**Kick-off: panel-mounted vacuum transducer for screw compressors**

Our compressor customer wants a pressure transducer that reads the suction behind the inlet filter, so that the controller can call for a new filter in time. It needs 20,000 a year. A failed unit is replaced whole.

**Electrical**
- 5 V supply; ratiometric output of 0.5 to 4.5 V over 0 to -101.3 kPa, within 2% of span. The controller stores the resting reading before each start.
- Socket for the harness's sealed round three-way plug: 1.5 x 0.8 mm blades, 13.9 mm seal bore. The plug sheet is preliminary.

**Fitting**
- Panels 2.5 to 8 mm thick with a 13 mm hole.
- The line is 5/16 inch tube with a 40 degree ferrule and a 1/2-20 UNF tube nut, which needs 8 mm of thread behind the panel.
- As a spare for older machines, the sensor must also screw straight into a 1/8-27 NPT port.
- At most 80 mm long, 30 mm across and 90 g.

**Duty**
- Damp air and oil mist, -10 to 70 °C, IP65 with the plug in.
- Sensing passage at least 2.5 mm in bore, so that oil drains.
- Must survive 2.5 bar above atmosphere when someone blows the line out.
- 150 N sideways near the socket's mouth, from a hand or a tool.
- 100 N push or pull on the plug.
- 15 N·m on the panel fixing.

**Cost and making**
Aim for a factory cost of 8 euros. We are a brass-turning and plastics shop with a small electronics and ceramics line. Our lathes have no tool for grooving an end face, and our press dies can't coin an edge.

**Design reasoning**

**What the suction line asks for**

The signal is one atmosphere at most, but the sensing element must also survive 2.5 bar above atmosphere. It lives in oil mist, so it needs a hard, plain face toward the line. The mechanical loads are larger than the pressure loads: 150 N on the socket bends everything between the plug and the panel.

**A sealed reference instead of a vent**

A vented gauge needs an air path to the back of the diaphragm. That path would have to pass a wet compressor bay and still meet IP65. The controller stores its resting reading before each start, so I can use a fixed reference. I evacuate the space behind the diaphragm and seal it. The price is a resting reading that moves with weather and altitude.

A silicon chip behind an oil-filled steel diaphragm would also work, but it adds a fill, a weld and a second diaphragm. A ceramic capacitive cell is two discs and some printing, and its bare alumina can face the oil mist. That suits the cost aim.

**Sizing the diaphragm between signal and burst**

The diaphragm is alumina, 0.25 mm thick and free over 10 mm. One atmosphere gives an edge stress of 0.75 × 0.1013 × (5/0.25)² = 30 MPa and a bow of about 2.2 microns. A glass ring 0.020 thick holds the discs apart, which leaves 0.016 between the 0.002 gold films. The 5.6 mm electrode then gives 13.6 pF at full vacuum and 15.1 pF at atmosphere.

At 2.5 bar above atmosphere the diaphragm sees 0.351 MPa against its vacuum. That is 105 MPa, and it bows 7.6 of its 16 microns. I allow 150 MPa. A 0.20 diaphragm would reach 165 MPa, while a 0.50 one would bow only an eighth as far and leave under 0.2 pF of signal.

The base disc is 2.5 thick, ten times the diaphragm and so a thousand times stiffer. Three silver-plated bronze pins carry the electrodes through it. They stand outside the evacuated space, so they need not be vacuum-tight.

**Two turned pieces between line and sensor**

One brass body could run right through the panel, but then the older machines would need a second body. I give the sensor a 1/8-27 NPT stud instead, and add an adapter for the panel. One sensor serves both uses.

The adapter's 1/2-20 UNF end reaches 21.5 from its shoulder. An 8 mm panel and the 3.8 mm locknut leave 9.7 for the tube nut, 8.8 of it clear of the end chamfer. The tube socket begins 13 mm from the shoulder, and the locknut ends at 11.8, so the nut never clamps over the thin wall.

Stainless steel would resist more, but damp air and oil mist don't need it. Brass turns faster and serves the cost aim.

**Closing the housing without loading the cell**

A threaded ring could hold the connector in the body, but it is another turned piece, and it needs locking. I roll the body's own 0.8 mm lip over the connector's flange. This sets the body's material: ductile C260, because the outer fibres of the lip stretch by roughly 0.4/2.2 = 18%. The adapter and locknut have no such bend, so they are free-cutting C360.

The roll may press with 5 kN, which a ceramic cell should not carry. The connector's flat foot therefore stands on a brass step: 5,000 N on 72 mm² is 69 MPa, against the 78 I allow for PBT-GF30. The inner edge of the same foot backs the cell. Underneath, a 12.42 x 1.78 O-ring squeezed by 24% pushes the cell up against it. The cell bears only the ring and the pressure, and its diaphragm hangs 0.25 clear of the brass.

The ring presses with an estimated 130 N, still to be tested. Full vacuum pulls the cell down with at most 0.1013 × 233 mm² = 24 N. The groove has an inner wall, because vacuum draws the ring inward.

Ten shallow stakes press the lip into notches of the flange to stop it turning. A silicone bead covers them and closes the gap between lip and plastic.

**Getting three wires from a cell to a socket**

A 15 mm board lies on the back of the cell. Its conditioner corrects zero, span, linearity and temperature. A rigid link to the socket would have to be joined inside a closed housing. A flat three-way jumper 16 mm long lets the cell lie beside the connector while the wires are soldered into the terminals' eyes; then it folds once. Calibration runs through the output blade after closing, so it includes any shift from the crimp.

**The socket**

The shroud has the plug's 13.9 seal bore and a ramp for its latch. A key stops a reversed plug 1 mm above the blades. The blades have wings 4.2 wide in the 2 mm floor. If a crooked plug puts 100 N on one blade, the wings bear on 1.44 mm², which is 69 MPa.

**How the main pieces are made at 20,000 a year**

- **Body, adapter and locknut** are turned from hexagon bar. The body's seal groove is milled and polished, as our lathes can't groove a face; its 2.4 width admits a small end mill.
- **Connector** is injection moulded round its terminals, with side slides for the socket and the hollow base. It needs draft and even walls, so the neck is flattened beside the flat-sided pocket.
- **Terminals** are stamped from 0.8 brass strip and tinned. The dies can't coin, so the tip bevels are ground.
- **Ceramic discs** are fired, lapped and printed. The diaphragm comes from cast tape and the base from a dry press, with its holes along the pressing axis.
- **Pins** are cut from wire.
- **Bought:** the FKM O-ring, the jumper, the electronic components and the sealants.

**Order of assembly**

1. Fuse the diaphragm to the base under vacuum, then bond the pins with silver epoxy, which would not survive the fusing.
2. Solder the jumper to the board, glue the board to the base and solder the pins.
3. Solder the jumper into the moulded connector's terminals.
4. Put the O-ring in the body and lower the cell on it, diaphragm first.
5. Fold the jumper, press the connector onto the step, roll the lip and stake it.
6. Calibrate, leak-test and lay the silicone bead.
7. Coat the stud with epoxy, screw on the adapter and run on the locknut.

**Check against the brief**

- **Output and 2% accuracy:** to be tested. The conditioner's pin order and calibration port must be checked against its data sheet before boards are ordered.
- **Plug fit:** to be tested on a sample. Blade spacing, key and pocket are my assumptions, so I need the customer's final plug sheet before the mould is cut.
- **Panel:** met; the nut clamps 2 to 9 mm, and the 12.7 thread passes the 13 hole.
- **Line:** met, with 8.8 mm of full thread beyond the locknut on an 8 mm panel.
- **1/8-27 NPT port:** met by the stud, on spares that skip step 7.
- **Size:** met, at 71.4 long and 26.6 across.
- **Mass:** met, at 75 g.
- **Passage:** met; the narrowest bore is 3 mm. Oil may still cling in the 0.25 space under the diaphragm, so draining must be tried with oil mist.
- **2.5 bar:** to be tested. The sensor's proof pressure is 2.5 bar, since 2 would fall 0.5 short of a blown-out line. There the diaphragm works out at 105 MPa against the 150 I allow; before release, a closed sensor must hold it.
- **150 N sideways:** to be tested. The stud sees 150 × 33.7 / 70 mm³ = 72 MPa and the adapter's relief 150 × 45.3 / 125 mm³ = 54 MPa, or 132 with the locknut tight and at most 168 with its twist, against 185 allowed. The rolled lip is estimated at 110 MPa.
- **100 N on the plug:** open at 70 °C, where the plastic loses about a third of its strength and the 78 allowed falls to about 52. One blade pushed alone makes 69 MPa, so the wings must grow from 4.2 to 5 mm wide, which makes it 48, then be tested hot; about 26 MPa on the latch's catch when pulled.
- **15 N·m:** met. It makes about 5.9 kN, or 78 MPa on the relief's 75 mm², and 58 MPa under the nut. Even if all the torque twisted the relief, its 60 MPa of shear would make √(78² + 3 × 60²) = 130 MPa, against the 185 allowed.
- **-10 to 70 °C and IP65:** to be tested; the materials are chosen for -20 to 80 °C.
- **8 euros:** not costed; every piece and step must be priced before release. Brass, the rolled lip, the printed cell and one sensor for both uses serve it.

Two other weak spots remain. A 2 N·m twist on the socket would put an estimated 85 MPa on the notches if friction gave no help, which is over the plastic's 78; the stakes must go from 0.2 to 0.35 deep, which makes it 49, under the 52 allowed at 70 °C. And cured epoxy makes sensor and adapter hard to part, so they are best replaced as a pair.

design.py (build123d, millimetres) builds the pieces and their assembly, and ends with product, the parts list, where each made piece names the folder of its shop programs. Its other words: bodies: what moves as one, the first standing still; joins: how the copies of a body hold; joints: a tree, each at 0 in the pose drawn; after: joints that move first; stops: copies that meet at the end of a range; cables: drawn only; order: each copy with the way it comes from, and how far; show: about six seconds of the product at work; stands: false if it is held, hung or bolted down; mounted: what a wall, door or bench holds; set: formed after fitting; comes_out: pulls right out; part_of: the larger machine; in_place: wound, tied or threaded where it sits; yearly: how many are made in a year; spec: the ratings, loads, sizes and flows of such a product; harnesses: wires and cables with their ends, holds and runs, cut to length; fills: oil, gas, sand, potting or vacuum in a vessel, not drawn; tolerances: datums, sizes and fits that matter, by piece.

FILE: design.py
"""Vacuum transducer, 0 to -101.3 kPa sealed gauge, with an evacuated ceramic capacitive cell and a bulkhead adapter."""
from math import cos, pi, radians, sin, sqrt, tan

from build123d import *


# Body. Heights count from the back of its hexagon toward the socket.
BODY_AF, BODY_CORNER_D, BODY_HEX_H, BODY_CHAMFER = 23.8, 26.6, 5.8, 0.4  # 15/16 hexagon
CUP_D, CUP_H, LIP_R = 23.4, 12.5, 2.6
LIP_T = 0.8
STAKE_PAIRS, STAKE_PITCH, STAKE_W, STAKE_D, STAKE_DEPTH = 5, 3, 1.5, 20.6, 0.2  # keep the connector from turning, under the bead
NPT_PITCH, NPT_TAPER, NPT_DEPTH, NPT_L = 25.4 / 27, 1 / 16, 0.67, 8  # 1/8-27 NPT to ASME B1.20.1
NPT_E0, NPT_E1, NPT_L1 = 9.233, 9.489, 4.1  # its pitch diameters at tip and gauge plane, and hand-tight length
NPT_TIP_D, NPT_D = NPT_E0 + NPT_DEPTH, NPT_E1 + NPT_DEPTH
STUD_L, STUD_BORE, STUD_CHAMFER, STUD_FILLET = 14.3, 3, 0.8, 0.8
SEAT_D, SEAT_LEAD = 18.2, 0.3  # centres the cell
STEP_Z = 5.7  # the connector stands on this step, so the crimp's force passes by the cell
ORING_BORE, ORING_CORD = 12.42, 1.78  # AS568-014, holds the cell up against the connector's foot
GROOVE_W, GLAND_H = 2.4, 1.35  # 24% squeeze, 77% fill
WELL_DEPTH = 0.25  # the diaphragm stands this far clear of the brass
CUP_BORE = CUP_D - 2 * LIP_T
LIP_BORE = CUP_D - 2 * LIP_R
LIP_Z = CUP_H - LIP_R
STUD_D = NPT_TIP_D + NPT_L * NPT_TAPER

# Cell and circuit: 15.1 pF at one atmosphere, 13.6 pF at full vacuum
CELL_D, BASE_T, BASE_CHAMFER, DIAPHRAGM_D, DIAPHRAGM_T = 18, 2.5, 0.1, 17.7, 0.25
GAP_D, FRIT_T, FRIT_WINDOW = 10, 0.02, 1.5  # printed glass ring, whose spacer balls set the gap; open round each pin
ELECTRODE_D, GUARD_D, TRACK_W, PAD_D, FILM_T = 5.6, 7.6, 0.4, 1.7, 0.002  # printed gold films, 0.016 apart
PIN_D, PIN_L, PIN_HOLE, PIN_WELL, PIN_R = 0.5, 4.1, 0.7, 1.1, 6.35
PIN_ANGLES = (145, 175, 30)  # fixed electrode, diaphragm, guard; they centre the board, which fits one way only
PINS = [(PIN_R * cos(radians(a)), PIN_R * sin(radians(a))) for a in PIN_ANGLES]
BOARD_D, BOARD_T = 15, 0.8
LEAD_Y, LEAD_PITCH, LEAD_HOLE = -5.3, 2.54, 0.7  # for the jumper's round ends of 0.4
LEADS = [(k * LEAD_PITCH, LEAD_Y) for k in (1, 0, -1)]  # supply, output, common
JUMPER_L, JUMPER_FOLD = 16, [(-3.5, 8.7), (2, 8.7), (4.2, 8.1), (5.4, 9.3), (4.2, 10.5)]  # one fold, too short to reach under the skirt
SOLDER_ROOM_W, SOLDER_ROOM_DEPTH = 2.2, 0.8  # under the jumper's joints
BASE_Z = STEP_Z - BASE_T
DIAPHRAGM_Z = BASE_Z - FRIT_T - DIAPHRAGM_T
WELL_Z, GROOVE_Z = DIAPHRAGM_Z - WELL_DEPTH, DIAPHRAGM_Z - GLAND_H

# Connector, after the sealed round three-way plug of the 150 series; its pocket, key and blade places are assumed
MOUTH_Z, SHROUD_D, SHROUD_BORE = 30.5, 16.6, 13.9
NOSE_D, NOSE_L, NOSE_R = 15.7, 2.6, 0.3
NECK_AF, NECK_TOP, NECK_R, SHROUD_R, DECK_Z = 10.8, 21.1, 1.8, 1, 13
RAMP_W, PAD_H, RAMP_FOOT, RAMP_TOP, CATCH_Z, RAMP_R = 2.7, 0.3, 25.2, 22, 21.2, 0.3
RAMP_H = 1.7  # gives the latch a lead-in of 24 degrees
SHROUD_DEPTH, POCKET_D, POCKET_AF, POCKET_R, FLOOR_Z = 7.8, 12.9, 7.8, 0.8, 13.4  # take the plug's seal and nose
KEY_W, KEY_H, KEY_L = 1.4, 1.3, 2.75  # at its foot; it stops a reversed plug 1 above the blades
FLANGE_D, DECK_D = CUP_BORE - 0.3, LIP_BORE - 0.8
SKIRT_BORE, SKIRT_H, CEILING_D, CEILING_Z = 16, 4.3, 13.2, 11.4  # room for the circuit
SKIRT_CHAMFER = 0.2  # leads over the board and into the cup
LEAD_IN_D, LEAD_IN_ANGLE = 10.4, 30
GATE_FLAT = FLANGE_D / 2 - 0.4  # keeps the gate's vestige off the cup
DRAFT, ROOT_R = 0.7, 0.3
BLADE_W, BLADE_T, BLADE_L, TIP_W, TIP_L = 1.5, 0.8, 8.3, 0.8, 1.2  # 150 series blade
TIP_T, BEVEL_ANGLE = 0.3, 15  # opens the plug's contact
WING_W, WING_H, WING_Z, PUNCH_R = 4.2, 0.8, -0.25, 0.25  # anchor in the socket's floor
TAIL_W, EYE_D, EYE_DROP = 2.4, 0.8, 0.9  # solder eye under the ceiling
BLADE_X, BLADE_Y = 2.7, 1.4
TERMINALS = [(BLADE_X, BLADE_Y), (0, -BLADE_Y), (-BLADE_X, BLADE_Y)]  # supply, output, common
FLOOR_T = FLOOR_Z - CEILING_Z
TERMINAL_PLACES = [Pos(x, y, FLOOR_Z - FLOOR_T / 2) for x, y in TERMINALS]
EYE_AT, SOLDER_Z = -FLOOR_T / 2 - EYE_DROP, CEILING_Z - EYE_DROP
TAIL_END, TIP_END = EYE_AT - TAIL_W / 2, FLOOR_T / 2 + BLADE_L
TERMINAL_SIDE = [(TAIL_W / 2, TAIL_END), (TAIL_W / 2, WING_Z), (WING_W / 2, WING_Z), (WING_W / 2, WING_Z + WING_H),
                 (BLADE_W / 2, WING_Z + WING_H), (BLADE_W / 2, TIP_END - TIP_L), (TIP_W / 2, TIP_END)]
TERMINAL_OUTLINE = TERMINAL_SIDE + [(-x, z) for x, z in reversed(TERMINAL_SIDE)]

# Silicone bead over the lip
BEAD_D, BEAD_BORE, BEAD_TOP = 21.4, 15.2, 13.1

# Adapter and locknut. Depths count from the mouth of the port.
PORT_GAP = 7.8
COLLAR_D, COLLAR_L, COLLAR_CHAMFER, COLLAR_FILLET = 15.7, 2.7, 0.3, 0.8
HEX_AF, HEX_L, HEX_ANGLE, FRONT_ANGLE = 17.4, 8.9, 25, 10  # for an 11/16 spanner
UNF_D, UNF_PITCH, UNF_L, UNF_CHAMFER = 12.7, 1.27, 21.5, 0.9  # 1/2-20 UNF
RELIEF_D, RELIEF_L, RELIEF_R = 11, 1.9, 0.5  # rounded, and ramped up to the thread within the thinnest panel
PORT_DEPTH, PORT_CHAMFER = 7.8, 0.5  # taper 1/8-27 NPT, in which the stud stands two turns past hand-tight
PORT_DRILL, PORT_DRILL_DEPTH = 8.2, 9  # bored out to the taper; it ends well inside the hexagon
TUBE_D, TUBE_DEPTH, CONE_D, CONE_ANGLE, LINE_BORE = 8.05, 8.5, 9.6, 20, 5  # for 5/16 tube and ferrule
NUT_T, NUT_GAP, NUT_CHAMFER = 3.8, 16.4, 0.25
PORT_SEAL_D, PORT_SEAL_TOP_D, PORT_SEAL_H = 12.2, 11, 1.8
SHOULDER = COLLAR_L + HEX_L
ADAPTER_L = SHOULDER + UNF_L
RELIEF_FLOOR = RELIEF_L - (UNF_D - RELIEF_D) / 2
PORT_END_D = NPT_D - (PORT_DEPTH - PORT_CHAMFER) * NPT_TAPER
PORT_POINT = PORT_DRILL / 2 / tan(radians(140 / 2))
CONE_L = (CONE_D - TUBE_D) / 2 / tan(radians(CONE_ANGLE))

# How far each piece stands turned from the body's upper flat
CONNECTOR_TURN, ADAPTER_TURN, NUT_TURN = -36, 22, -3


def turned(*points, mode=Mode.ADD):
    """Revolves an outline of (radius, height) points about the axis."""
    revolve(Plane.XZ * Face(Wire.make_polygon(points)), Axis.Z, mode=mode)


def crown(z, way, angle=HEX_ANGLE):
    """Chamfers the corners of the adapter's or nut's hexagon, from its face at z."""
    turned((HEX_AF / 2, z), (HEX_AF, z), (HEX_AF, z + way * HEX_AF / 2 * tan(radians(angle))), mode=Mode.SUBTRACT)


def rim(part, diameter, z):
    """The round edges of one diameter at one height."""
    return [e for e in part.edges().filter_by(GeomType.CIRCLE)
            if abs(2 * e.radius - diameter) < 0.01 and abs(e.arc_center.Z - z) < 0.01]


def lip(stakes_within=None):
    """The rolled lip, or only its staked strips as far out as a diameter."""
    with BuildPart() as rolled:
        with BuildSketch(Plane.XZ):
            with Locations((LIP_BORE / 2, LIP_Z)):
                Circle(LIP_R)
                Circle(LIP_R - LIP_T, mode=Mode.SUBTRACT)
                Rectangle(LIP_R, LIP_R, align=Align.MIN, mode=Mode.INTERSECT)
        revolve(axis=Axis.Z)
        if stakes_within:
            with BuildSketch():
                with GridLocations(STAKE_PITCH, 0, STAKE_PAIRS, 1):
                    Rectangle(STAKE_W, 2 * CUP_D)
                Circle(stakes_within / 2, mode=Mode.INTERSECT)
            extrude(amount=2 * CUP_H, mode=Mode.INTERSECT)
    return rolled.part


def make_body(rolled=True):
    with BuildPart() as body:
        with BuildSketch():
            RegularPolygon(BODY_AF / 2, 6, major_radius=False, rotation=30)
        extrude(amount=BODY_HEX_H)
        turned((0, 0), (CUP_D / 2, 0), (BODY_CORNER_D / 2, BODY_CHAMFER), (BODY_CORNER_D / 2, BODY_HEX_H), (0, BODY_HEX_H),
               mode=Mode.INTERSECT)
        # Stud and cup
        turned((0, -STUD_L), (NPT_TIP_D / 2 - STUD_CHAMFER, -STUD_L),
               ((NPT_TIP_D + STUD_CHAMFER * NPT_TAPER) / 2, STUD_CHAMFER - STUD_L), (STUD_D / 2, NPT_L - STUD_L),
               (STUD_D / 2, 0), (CUP_D / 2, 0), (CUP_D / 2, LIP_Z), (0, LIP_Z))
        fillet(rim(body, STUD_D, 0), STUD_FILLET)
        # Well, seal groove, seat and step
        inner, outer = ORING_BORE / 2, ORING_BORE / 2 + GROOVE_W
        turned((0, WELL_Z), (inner, WELL_Z), (inner, GROOVE_Z), (outer, GROOVE_Z), (outer, WELL_Z), (SEAT_D / 2, WELL_Z),
               (SEAT_D / 2, STEP_Z), (CUP_BORE / 2, STEP_Z), (CUP_BORE / 2, LIP_Z), (0, LIP_Z), mode=Mode.SUBTRACT)
        chamfer(rim(body, SEAT_D, STEP_Z), SEAT_LEAD)
        Hole(STUD_BORE / 2)
        # The lip is turned straight, rolled over the connector's flange and staked into its notches, a pair at a time
        if rolled:
            add(lip())
            stakes = Rot(Z=CONNECTOR_TURN) * lip(STAKE_D)
            add(stakes, mode=Mode.SUBTRACT)
            add(Pos(Z=-STAKE_DEPTH) * stakes)
    return body.part


def make_o_ring():
    # Drawn unsqueezed
    with BuildPart() as ring:
        Torus((ORING_BORE + ORING_CORD) / 2, ORING_CORD / 2)
    return ring.part


def make_diaphragm():
    """Its upper face carries the moving electrode, and one atmosphere bows it 0.002 toward the base."""
    with BuildPart() as diaphragm:
        with BuildSketch():
            Circle(DIAPHRAGM_D / 2)
        extrude(amount=DIAPHRAGM_T)
    return diaphragm.part


def make_cell_base(stock=0):
    """Its flat underside carries the fixed electrode, the guard and the glass ring. stock is left for grinding."""
    with BuildPart() as base:
        with BuildSketch(Plane.XY.offset(-stock)):
            Circle(CELL_D / 2 + stock)
        extrude(amount=BASE_T + 2 * stock)
        chamfer(base.edges().filter_by(GeomType.CIRCLE), BASE_CHAMFER + 2 * stock)
        with BuildSketch(Plane.XY.offset(BASE_T - SOLDER_ROOM_DEPTH)):
            with Locations((0, LEAD_Y)):
                SlotCenterToCenter(2 * LEAD_PITCH, SOLDER_ROOM_W)
        extrude(amount=BASE_T, mode=Mode.SUBTRACT)
        # Each pin's hole opens in a gilded well, which its silver epoxy fills
        with Locations(*[Location((x, y, -stock), (180, 0, 0)) for x, y in PINS]):
            CounterSinkHole(PIN_HOLE / 2, PIN_WELL / 2 + stock, counter_sink_angle=90)
    return base.part


def make_cell_pin():
    with BuildPart() as pin:
        with BuildSketch():
            Circle(PIN_D / 2)
        extrude(amount=PIN_L)
    return pin.part


def make_board():
    with BuildPart() as board:
        with BuildSketch():
            Circle(BOARD_D / 2)
        extrude(amount=BOARD_T)
        with Locations(*PINS):
            Hole(PIN_HOLE / 2)
        with Locations(*LEADS):
            Hole(LEAD_HOLE / 2)
    return board.part


def make_terminal():
    with BuildPart() as terminal:
        with BuildSketch(Plane.XZ) as blank:
            Polygon(*TERMINAL_OUTLINE, align=None)
            fillet(blank.vertices(), PUNCH_R)
            with Locations((0, EYE_AT)):
                Circle(EYE_D / 2, mode=Mode.SUBTRACT)
        extrude(amount=BLADE_T / 2, both=True)
        # The tip's bevels are ground, as the die can't coin an edge
        with BuildSketch(Plane.YZ):
            run = (BLADE_T - TIP_T) / 2 / tan(radians(BEVEL_ANGLE))
            Polygon((TIP_T / 2, TIP_END), (BLADE_T / 2, TIP_END - run), (BLADE_T / 2, TIP_END), align=None)
            mirror(about=Plane.YZ)
        extrude(amount=BLADE_W, both=True, mode=Mode.SUBTRACT)
    return terminal.part


def make_connector():
    shoulder, r, seal_floor, lean = CUP_H - LIP_T, SHROUD_D / 2, MOUTH_Z - SHROUD_DEPTH, tan(radians(DRAFT))
    seal_d, skirt_d = SHROUD_BORE - 2 * SHROUD_DEPTH * lean, SKIRT_BORE - 2 * SKIRT_H * lean
    with BuildPart() as connector:
        # Hollow base, neck and shroud
        turned((SKIRT_BORE / 2, STEP_Z), (FLANGE_D / 2, STEP_Z), (FLANGE_D / 2, shoulder), (DECK_D / 2, shoulder),
               (DECK_D / 2, DECK_Z), (r, DECK_Z), (r, MOUTH_Z - NOSE_L), (NOSE_D / 2, MOUTH_Z), (SHROUD_BORE / 2, MOUTH_Z),
               (seal_d / 2, seal_floor), (0, seal_floor), (0, CEILING_Z), (CEILING_D / 2, CEILING_Z), (skirt_d / 2, STEP_Z + SKIRT_H))
        # The shoulder has the lip's own curve, and notches for the stakes
        add(lip(), mode=Mode.SUBTRACT)
        add(Pos(Z=-STAKE_DEPTH) * lip(CUP_BORE), mode=Mode.SUBTRACT)
        fillet(connector.edges().group_by(Axis.Z)[-1], NOSE_R)
        chamfer(connector.edges().group_by(Axis.Z)[0], SKIRT_CHAMFER)
        fillet(rim(connector, seal_d, seal_floor), ROOT_R)
        fillet(rim(connector, CEILING_D, CEILING_Z) + rim(connector, skirt_d, STEP_Z + SKIRT_H), POCKET_R)
        split(bisect_by=Plane.YZ.offset(GATE_FLAT), keep=Keep.BOTTOM)
        # Flats of the neck
        with BuildSketch(Plane.YZ) as waist:
            out = r + ROOT_R / 2
            Polygon((NECK_AF / 2, DECK_Z), (SHROUD_D, DECK_Z), (out, MOUTH_Z), (out, NECK_TOP), (NECK_AF / 2, NECK_TOP), align=None)
            hollow, edge = waist.vertices().group_by(Axis.Y)[1].sort_by(Axis.X)
            fillet(hollow, NECK_R)
            fillet(waist.vertices().sort_by_distance(edge)[0], SHROUD_R)
            fillet(waist.vertices().group_by(Axis.Y)[0], ROOT_R)
            mirror(about=Plane.YZ)
        extrude(amount=SHROUD_D, both=True, mode=Mode.SUBTRACT)
        # Ramp for the plug's latch
        with BuildSketch(Plane.XZ) as ramp:
            Polygon((NOSE_D / 2, CATCH_Z), (r + RAMP_H, CATCH_Z), (r + RAMP_H, RAMP_TOP), (r + PAD_H, RAMP_FOOT),
                    (r + PAD_H, MOUTH_Z - NOSE_L - PAD_H), (NOSE_D / 2, MOUTH_Z - NOSE_L), align=None)
            fillet(ramp.vertices().group_by(Axis.X)[-1], RAMP_R)
        extrude(amount=RAMP_W / 2, both=True)
        # Pocket round the blades, its lead-in, and the key at the pocket's full height
        with BuildSketch(Plane.XY.offset(seal_floor)) as pocket:
            Circle(POCKET_D / 2)
            Rectangle(SHROUD_D, POCKET_AF, mode=Mode.INTERSECT)
            fillet([v for v in pocket.vertices() if abs(v.Y) > POCKET_R], POCKET_R)
        extrude(amount=FLOOR_Z - seal_floor, taper=DRAFT, mode=Mode.SUBTRACT)
        turned((0, seal_floor), (LEAD_IN_D / 2, seal_floor), (0, seal_floor - LEAD_IN_D / 2 * tan(radians(LEAD_IN_ANGLE))),
               mode=Mode.SUBTRACT)
        with BuildSketch(Plane.XY.offset(FLOOR_Z)):
            with Locations((0, (POCKET_AF + KEY_L) / 2 - KEY_H)):
                SlotOverall(KEY_L, KEY_W, rotation=90)
        extrude(amount=seal_floor - FLOOR_Z, taper=DRAFT)
        fillet(connector.faces().filter_by(Plane.XY).filter_by_position(Axis.Z, FLOOR_Z - 0.01, FLOOR_Z + 0.01).edges(), ROOT_R)
        with Locations(*TERMINAL_PLACES):
            add(make_terminal(), mode=Mode.SUBTRACT)
    return connector.part


def make_sealant_bead():
    edge = LIP_Z + sqrt(LIP_R ** 2 - ((BEAD_D - LIP_BORE) / 2) ** 2)
    with BuildPart() as bead:
        with BuildSketch(Plane.XZ):
            with BuildLine():
                Polyline((BEAD_BORE / 2, DECK_Z), (BEAD_BORE / 2, CUP_H - LIP_T), (STAKE_D / 2, CUP_H - LIP_T), (BEAD_D / 2, edge))
                ThreePointArc((BEAD_D / 2, edge), (LIP_BORE / 2, BEAD_TOP), (BEAD_BORE / 2, DECK_Z))
            make_face()
        revolve(axis=Axis.Z)
        add([Rot(Z=-CONNECTOR_TURN) * make_body(), make_connector()], mode=Mode.SUBTRACT)
    return bead.part


def make_adapter():
    end = -ADAPTER_L
    with BuildPart() as adapter:
        with BuildSketch(Plane.XY.offset(-SHOULDER)):
            RegularPolygon(HEX_AF / 2, 6, major_radius=False, rotation=30)
        extrude(amount=HEX_L)
        crown(-SHOULDER, 1)
        crown(-COLLAR_L, -1, FRONT_ANGLE)
        # Collar, relief and bulkhead thread
        turned((0, 0), (COLLAR_D / 2, 0), (COLLAR_D / 2, -SHOULDER), (RELIEF_D / 2, -SHOULDER), (RELIEF_D / 2, -SHOULDER - RELIEF_FLOOR),
               (UNF_D / 2, -SHOULDER - RELIEF_L), (UNF_D / 2, end), (0, end))
        fillet(rim(adapter, RELIEF_D, -SHOULDER) + rim(adapter, RELIEF_D, -SHOULDER - RELIEF_FLOOR), RELIEF_R)
        chamfer(rim(adapter, COLLAR_D, 0), COLLAR_CHAMFER)
        fillet(rim(adapter, COLLAR_D, -COLLAR_L), COLLAR_FILLET)
        chamfer(rim(adapter, UNF_D, end), UNF_CHAMFER)
        # Port, passage, tube socket and ferrule cone
        turned((0, 0), (NPT_D / 2 + PORT_CHAMFER, 0), (NPT_D / 2, -PORT_CHAMFER), (PORT_END_D / 2, -PORT_DEPTH),
               (PORT_DRILL / 2, -PORT_DEPTH), (PORT_DRILL / 2, -PORT_DRILL_DEPTH), (0, -PORT_DRILL_DEPTH - PORT_POINT), mode=Mode.SUBTRACT)
        Hole(LINE_BORE / 2)
        turned((0, end), (CONE_D / 2, end), (TUBE_D / 2, end + CONE_L), (TUBE_D / 2, end + TUBE_DEPTH), (0, end + TUBE_DEPTH),
               mode=Mode.SUBTRACT)
    return adapter.part


def make_port_seal():
    with BuildPart() as seal:
        turned((NPT_D / 2, -PORT_CHAMFER), (NPT_D / 2 + PORT_CHAMFER, 0), (PORT_SEAL_D / 2, 0),
               (PORT_SEAL_TOP_D / 2, PORT_SEAL_H), (NPT_D / 2, PORT_SEAL_H))
        add(Pos(Z=PORT_GAP) * make_body(), mode=Mode.SUBTRACT)
    return seal.part


def make_locknut():
    with BuildPart() as nut:
        with BuildSketch():
            RegularPolygon(HEX_AF / 2, 6, major_radius=False, rotation=30)
        extrude(amount=NUT_T)
        crown(0, 1)
        crown(NUT_T, -1)
        Hole(UNF_D / 2)
        chamfer(rim(nut, UNF_D, 0) + rim(nut, UNF_D, NUT_T), NUT_CHAMFER)
    return nut.part


BODY_AT = Location((0, 0, BODY_AF / 2), (0, -90, 0))
CELL_AT = BODY_AT * Rot(Z=CONNECTOR_TURN)
ADAPTER_AT = BODY_AT * Location((0, 0, -PORT_GAP), ADAPTER_TURN)
NUT_AT = BODY_AT * Location((0, 0, -PORT_GAP - SHOULDER - NUT_GAP - NUT_T), NUT_TURN)
SOCKET_SIDE, LINE_SIDE = [-1, 0, 0], [1, 0, 0]
NUT_RUN, NUT_OFF = 360 * NUT_GAP / UNF_PITCH, 360 * (NUT_GAP - UNF_L) / UNF_PITCH


def point(x, y, z):
    """A point of the cell's frame, in the product's."""
    return list((CELL_AT * Pos(x, y, z)).position)


def way(x, y, z):
    return list(Vector(point(x, y, z)) - CELL_AT.position)


def thread(male, d, pitch, start, end):
    return {"male": male, "d": d, "pitch": pitch, "from": [0, 0, start], "to": [0, 0, end]}


if __name__ == "__main__":
    pin, terminal = make_cell_pin(), make_terminal()
    assembly = Compound(children=[
        BODY_AT * make_body(),  # Body-1
        BODY_AT * Pos(Z=GROOVE_Z + GLAND_H / 2) * make_o_ring(),  # O-ring-1
        CELL_AT * Pos(Z=DIAPHRAGM_Z) * make_diaphragm(),  # Diaphragm-1
        CELL_AT * Pos(Z=BASE_Z) * make_cell_base(),  # Cell base-1
        *[CELL_AT * Pos(x, y, BASE_Z) * pin for x, y in PINS],  # Cell pin
        CELL_AT * Pos(Z=STEP_Z) * make_board(),  # Board-1
        *[CELL_AT * place * terminal for place in TERMINAL_PLACES],  # Terminal
        CELL_AT * make_connector(),  # Connector-1
        CELL_AT * make_sealant_bead(),  # Sealant bead-1
        ADAPTER_AT * make_adapter(),  # Adapter-1
        ADAPTER_AT * make_port_seal(),  # Port seal-1
        NUT_AT * make_locknut(),  # Locknut-1
    ])

product = {
    "name": "Compressor vacuum pressure transducer with bulkhead adapter",
    "yearly": 20000,
    "part_of": "screw air compressor",
    "stands": False,
    "mounted": ["Adapter-1"],
    "pieces": {
        "Body": {"folder": "body", "material": "brass C260", "finish": "brass", "set": True,
                 "threads": [thread(True, NPT_D, NPT_PITCH, -STUD_L, NPT_L - STUD_L)]},
        "O-ring": {"bought": f"ORING {ORING_BORE}x{ORING_CORD}", "material": "rubber FKM", "finish": "black rubber"},
        "Diaphragm": {"folder": "diaphragm", "material": "ceramic Al2O3", "finish": "white ceramic"},
        "Cell base": {"folder": "cell_base", "material": "ceramic Al2O3", "finish": "white ceramic"},
        "Cell pin": {"folder": "cell_pin", "material": "phosphor bronze", "finish": "silver"},
        "Board": {"folder": "board", "material": "FR4", "finish": "green plastic"},
        "Terminal": {"folder": "terminal", "material": "brass C260", "finish": "tin"},
        "Connector": {"folder": "connector", "material": "PBT-GF30", "finish": "black plastic"},
        "Sealant bead": {"folder": "sealant_bead", "material": "silicone", "finish": "#4d5238 plastic"},
        "Adapter": {"folder": "adapter", "material": "brass C360", "finish": "brass",
                    "threads": [thread(False, NPT_D, NPT_PITCH, 0, -PORT_DEPTH),
                                thread(True, UNF_D, UNF_PITCH, -ADAPTER_L, -SHOULDER - RELIEF_L)]},
        "Port seal": {"folder": "port_seal", "material": "cast epoxy", "finish": "#1e2616 plastic"},
        "Locknut": {"folder": "locknut", "material": "brass C360", "finish": "brass",
                    "threads": [thread(False, UNF_D, UNF_PITCH, 0, NUT_T)]},
    },
    "bodies": {"sensor": ["Adapter-1"], "nut": ["Locknut-1"]},
    "joins": [
        ["Diaphragm-1", "Cell base-1", "glue"],  # the glass ring; fused in a vacuum furnace, it shuts in the cell's reference
        *[[f"Cell pin-{n}", "Cell base-1", "glue"] for n in (1, 2, 3)],  # silver epoxy, on the gilded wells and the diaphragm's pad
        *[[f"Cell pin-{n}", "Board-1", "solder"] for n in (1, 2, 3)],
        ["Board-1", "Cell base-1", "glue"],  # dots of elastic glue
        *[["Connector-1", f"Terminal-{n}", "overmould"] for n in (1, 2, 3)],
        ["Body-1", "Connector-1", "crimp"],  # rolled all round, then staked at ten places
        # Both sealants hold by their own adhesion, and the port's also fills and locks the thread
        ["Sealant bead-1", "Body-1", "glue"],
        ["Sealant bead-1", "Connector-1", "glue"],
        ["Port seal-1", "Body-1", "glue"],
        ["Port seal-1", "Adapter-1", "glue"],
    ],
    "fills": [{"in": "Cell base-1", "of": "vacuum", "litres": pi / 4 * GAP_D ** 2 * FRIT_T / 1e6}],
    "joints": [{"name": "clamp", "type": "screw", "on": "sensor", "moves": "nut", "at": list(NUT_AT.position), "axis": SOCKET_SIDE,
                "pitch": UNF_PITCH, "range": [NUT_OFF, NUT_RUN], "comes_out": True}],
    # In use the nut stops on a panel, 2 to 9 thick
    "stops": [{"joint": "clamp", "at": NUT_RUN, "between": ["Locknut-1", "Adapter-1"]}],
    "order": [
        {"group": "cell", "steps": [
            {"put": ["Cell base-1"]},
            {"put": ["Diaphragm-1"], "from": LINE_SIDE, "travel": 10},
            {"put": ["Cell pin-1", "Cell pin-2", "Cell pin-3"], "from": SOCKET_SIDE, "travel": 10},
            {"put": ["Board-1"], "from": SOCKET_SIDE, "travel": 10}]},
        {"group": "socket", "steps": [
            {"put": ["Terminal-1", "Terminal-2", "Terminal-3"]},
            {"put": ["Connector-1"], "from": SOCKET_SIDE, "travel": 25},  # moulded round them
            {"put": ["@cell"], "from": LINE_SIDE, "travel": 8}]},  # lies beside it while the eyes are soldered, then folds in
        {"put": ["Body-1"]},
        {"put": ["O-ring-1"], "from": SOCKET_SIDE, "travel": 20},
        # The cell goes ahead on its jumper into the seat. Once crimped and conditioned, it is calibrated through the blades
        {"put": ["@socket"], "from": SOCKET_SIDE, "travel": 20},
        {"put": ["Sealant bead-1"], "in_place": "poured"},
        {"put": ["Port seal-1"], "in_place": "poured"},  # onto the stud's thread
        {"put": ["Adapter-1"], "from": LINE_SIDE, "travel": 15},  # screwed on while the sealant is wet
        {"put": ["Locknut-1"], "from": LINE_SIDE, "travel": 15},  # screwed on
    ],
    "harnesses": [{
        "name": "Jumper", "after": "@cell",  # the board's end is soldered earlier, before it is glued down
        "ends": {"board": {"board": "Board-1", "ref": "J1", "out": SOCKET_SIDE},
                 # Each bared conductor passes through its own terminal's eye; the middle one is bared longer
                 "eyes": {"on": "Terminal-1", "by": "solder", "at": point(0, BLADE_Y + BLADE_T / 2, SOLDER_Z),
                          "out": way(0, 1, 0), "row": way(-1, 0, 0),
                          "pins": {str(n): point(x, y + BLADE_T / 2, SOLDER_Z) for n, (x, y) in enumerate(TERMINALS, 1)}}},
        "runs": [["board", JUMPER_L, *[point(0, y, z) for y, z in JUMPER_FOLD], "eyes"]],
        "cables": [{"kind": f"FFC 3-way {LEAD_PITCH} pitch", "from": "board", "to": "eyes",
                    "cores": [["+5V", "1", "1", "white", 0.01], ["OUT", "2", "2", "white", 0.001], ["GND", "3", "3", "white", 0.01]]}]}],
    "show": [{"move": {"clamp": 0.85 * NUT_RUN}, "seconds": 3.5}, {"move": {"clamp": 0}, "seconds": 2.5}],
    "tolerances": {
        "Body": {"general": "ISO 2768-mK", "datums": [[(SEAT_D + CUP_BORE) / 4, 0, STEP_Z], [SEAT_D / 2, 0, BASE_Z + 1]],
                 "features": [{"at": [(ORING_BORE + GROOVE_W) / 2, 0, GROOVE_Z], "place": 0.03, "ra": 0.8},
                              {"at": [SEAT_D / 2, 0, BASE_Z + 1], "size": "H9"}]},
        "Diaphragm": {"datums": [[0, 0, DIAPHRAGM_T]], "features": [{"at": [0, 0, 0], "place": 0.01, "ra": 0.4}]},
        "Cell base": {"datums": [[0, 0, 0]], "features": [{"at": [0, 0, BASE_T], "place": 0.02}]}},
    "spec": {
        "size": [MOUTH_Z + PORT_GAP + ADAPTER_L, BODY_CORNER_D, BODY_AF], "grams": 75,
        "mates": [["Adapter-1", "1/2-20 UNF"], ["Body-1", "1/8 NPT"], ["Connector-1", "round three-way plug, 150 series"]],
        "vacuum": ["Adapter-1", "Body-1", "Diaphragm-1"], "mbar": 1, "bar": 2.5,  # proof pressure
        "wetted": ["Adapter-1", "Body-1", "O-ring-1", "Diaphragm-1", "Port seal-1"], "meets": ["air", "compressor oil mist"],
        "range_c": [-20, 80], "celsius": [-20, 80], "ambient": 80, "volts": 5, "watts": 0.02, "ip": 65,  # with the plug in
        # A hand against the socket, a pull on the plug, and the burst pressure
        "loads": [{"on": "Connector-1", "newtons": 200, "way": way(0, 1, 0), "at": point(0, -SHROUD_D / 2, MOUTH_Z - NOSE_L - 2)},
                  {"on": "Connector-1", "newtons": 110, "way": SOCKET_SIDE, "at": point((SHROUD_D + RAMP_H) / 2, 0, CATCH_Z)},
                  {"in": "Body-1", "bar": 3.1}],
        # Nothing flows: the passage is a dead end from the line to the diaphragm
        "flows": [{"of": "air", "bar": 2.5, "in": point(0, 0, 1 - PORT_GAP - ADAPTER_L), "out": point(0, 0, DIAPHRAGM_Z - 2), "bore": STUD_BORE}],
    },
}
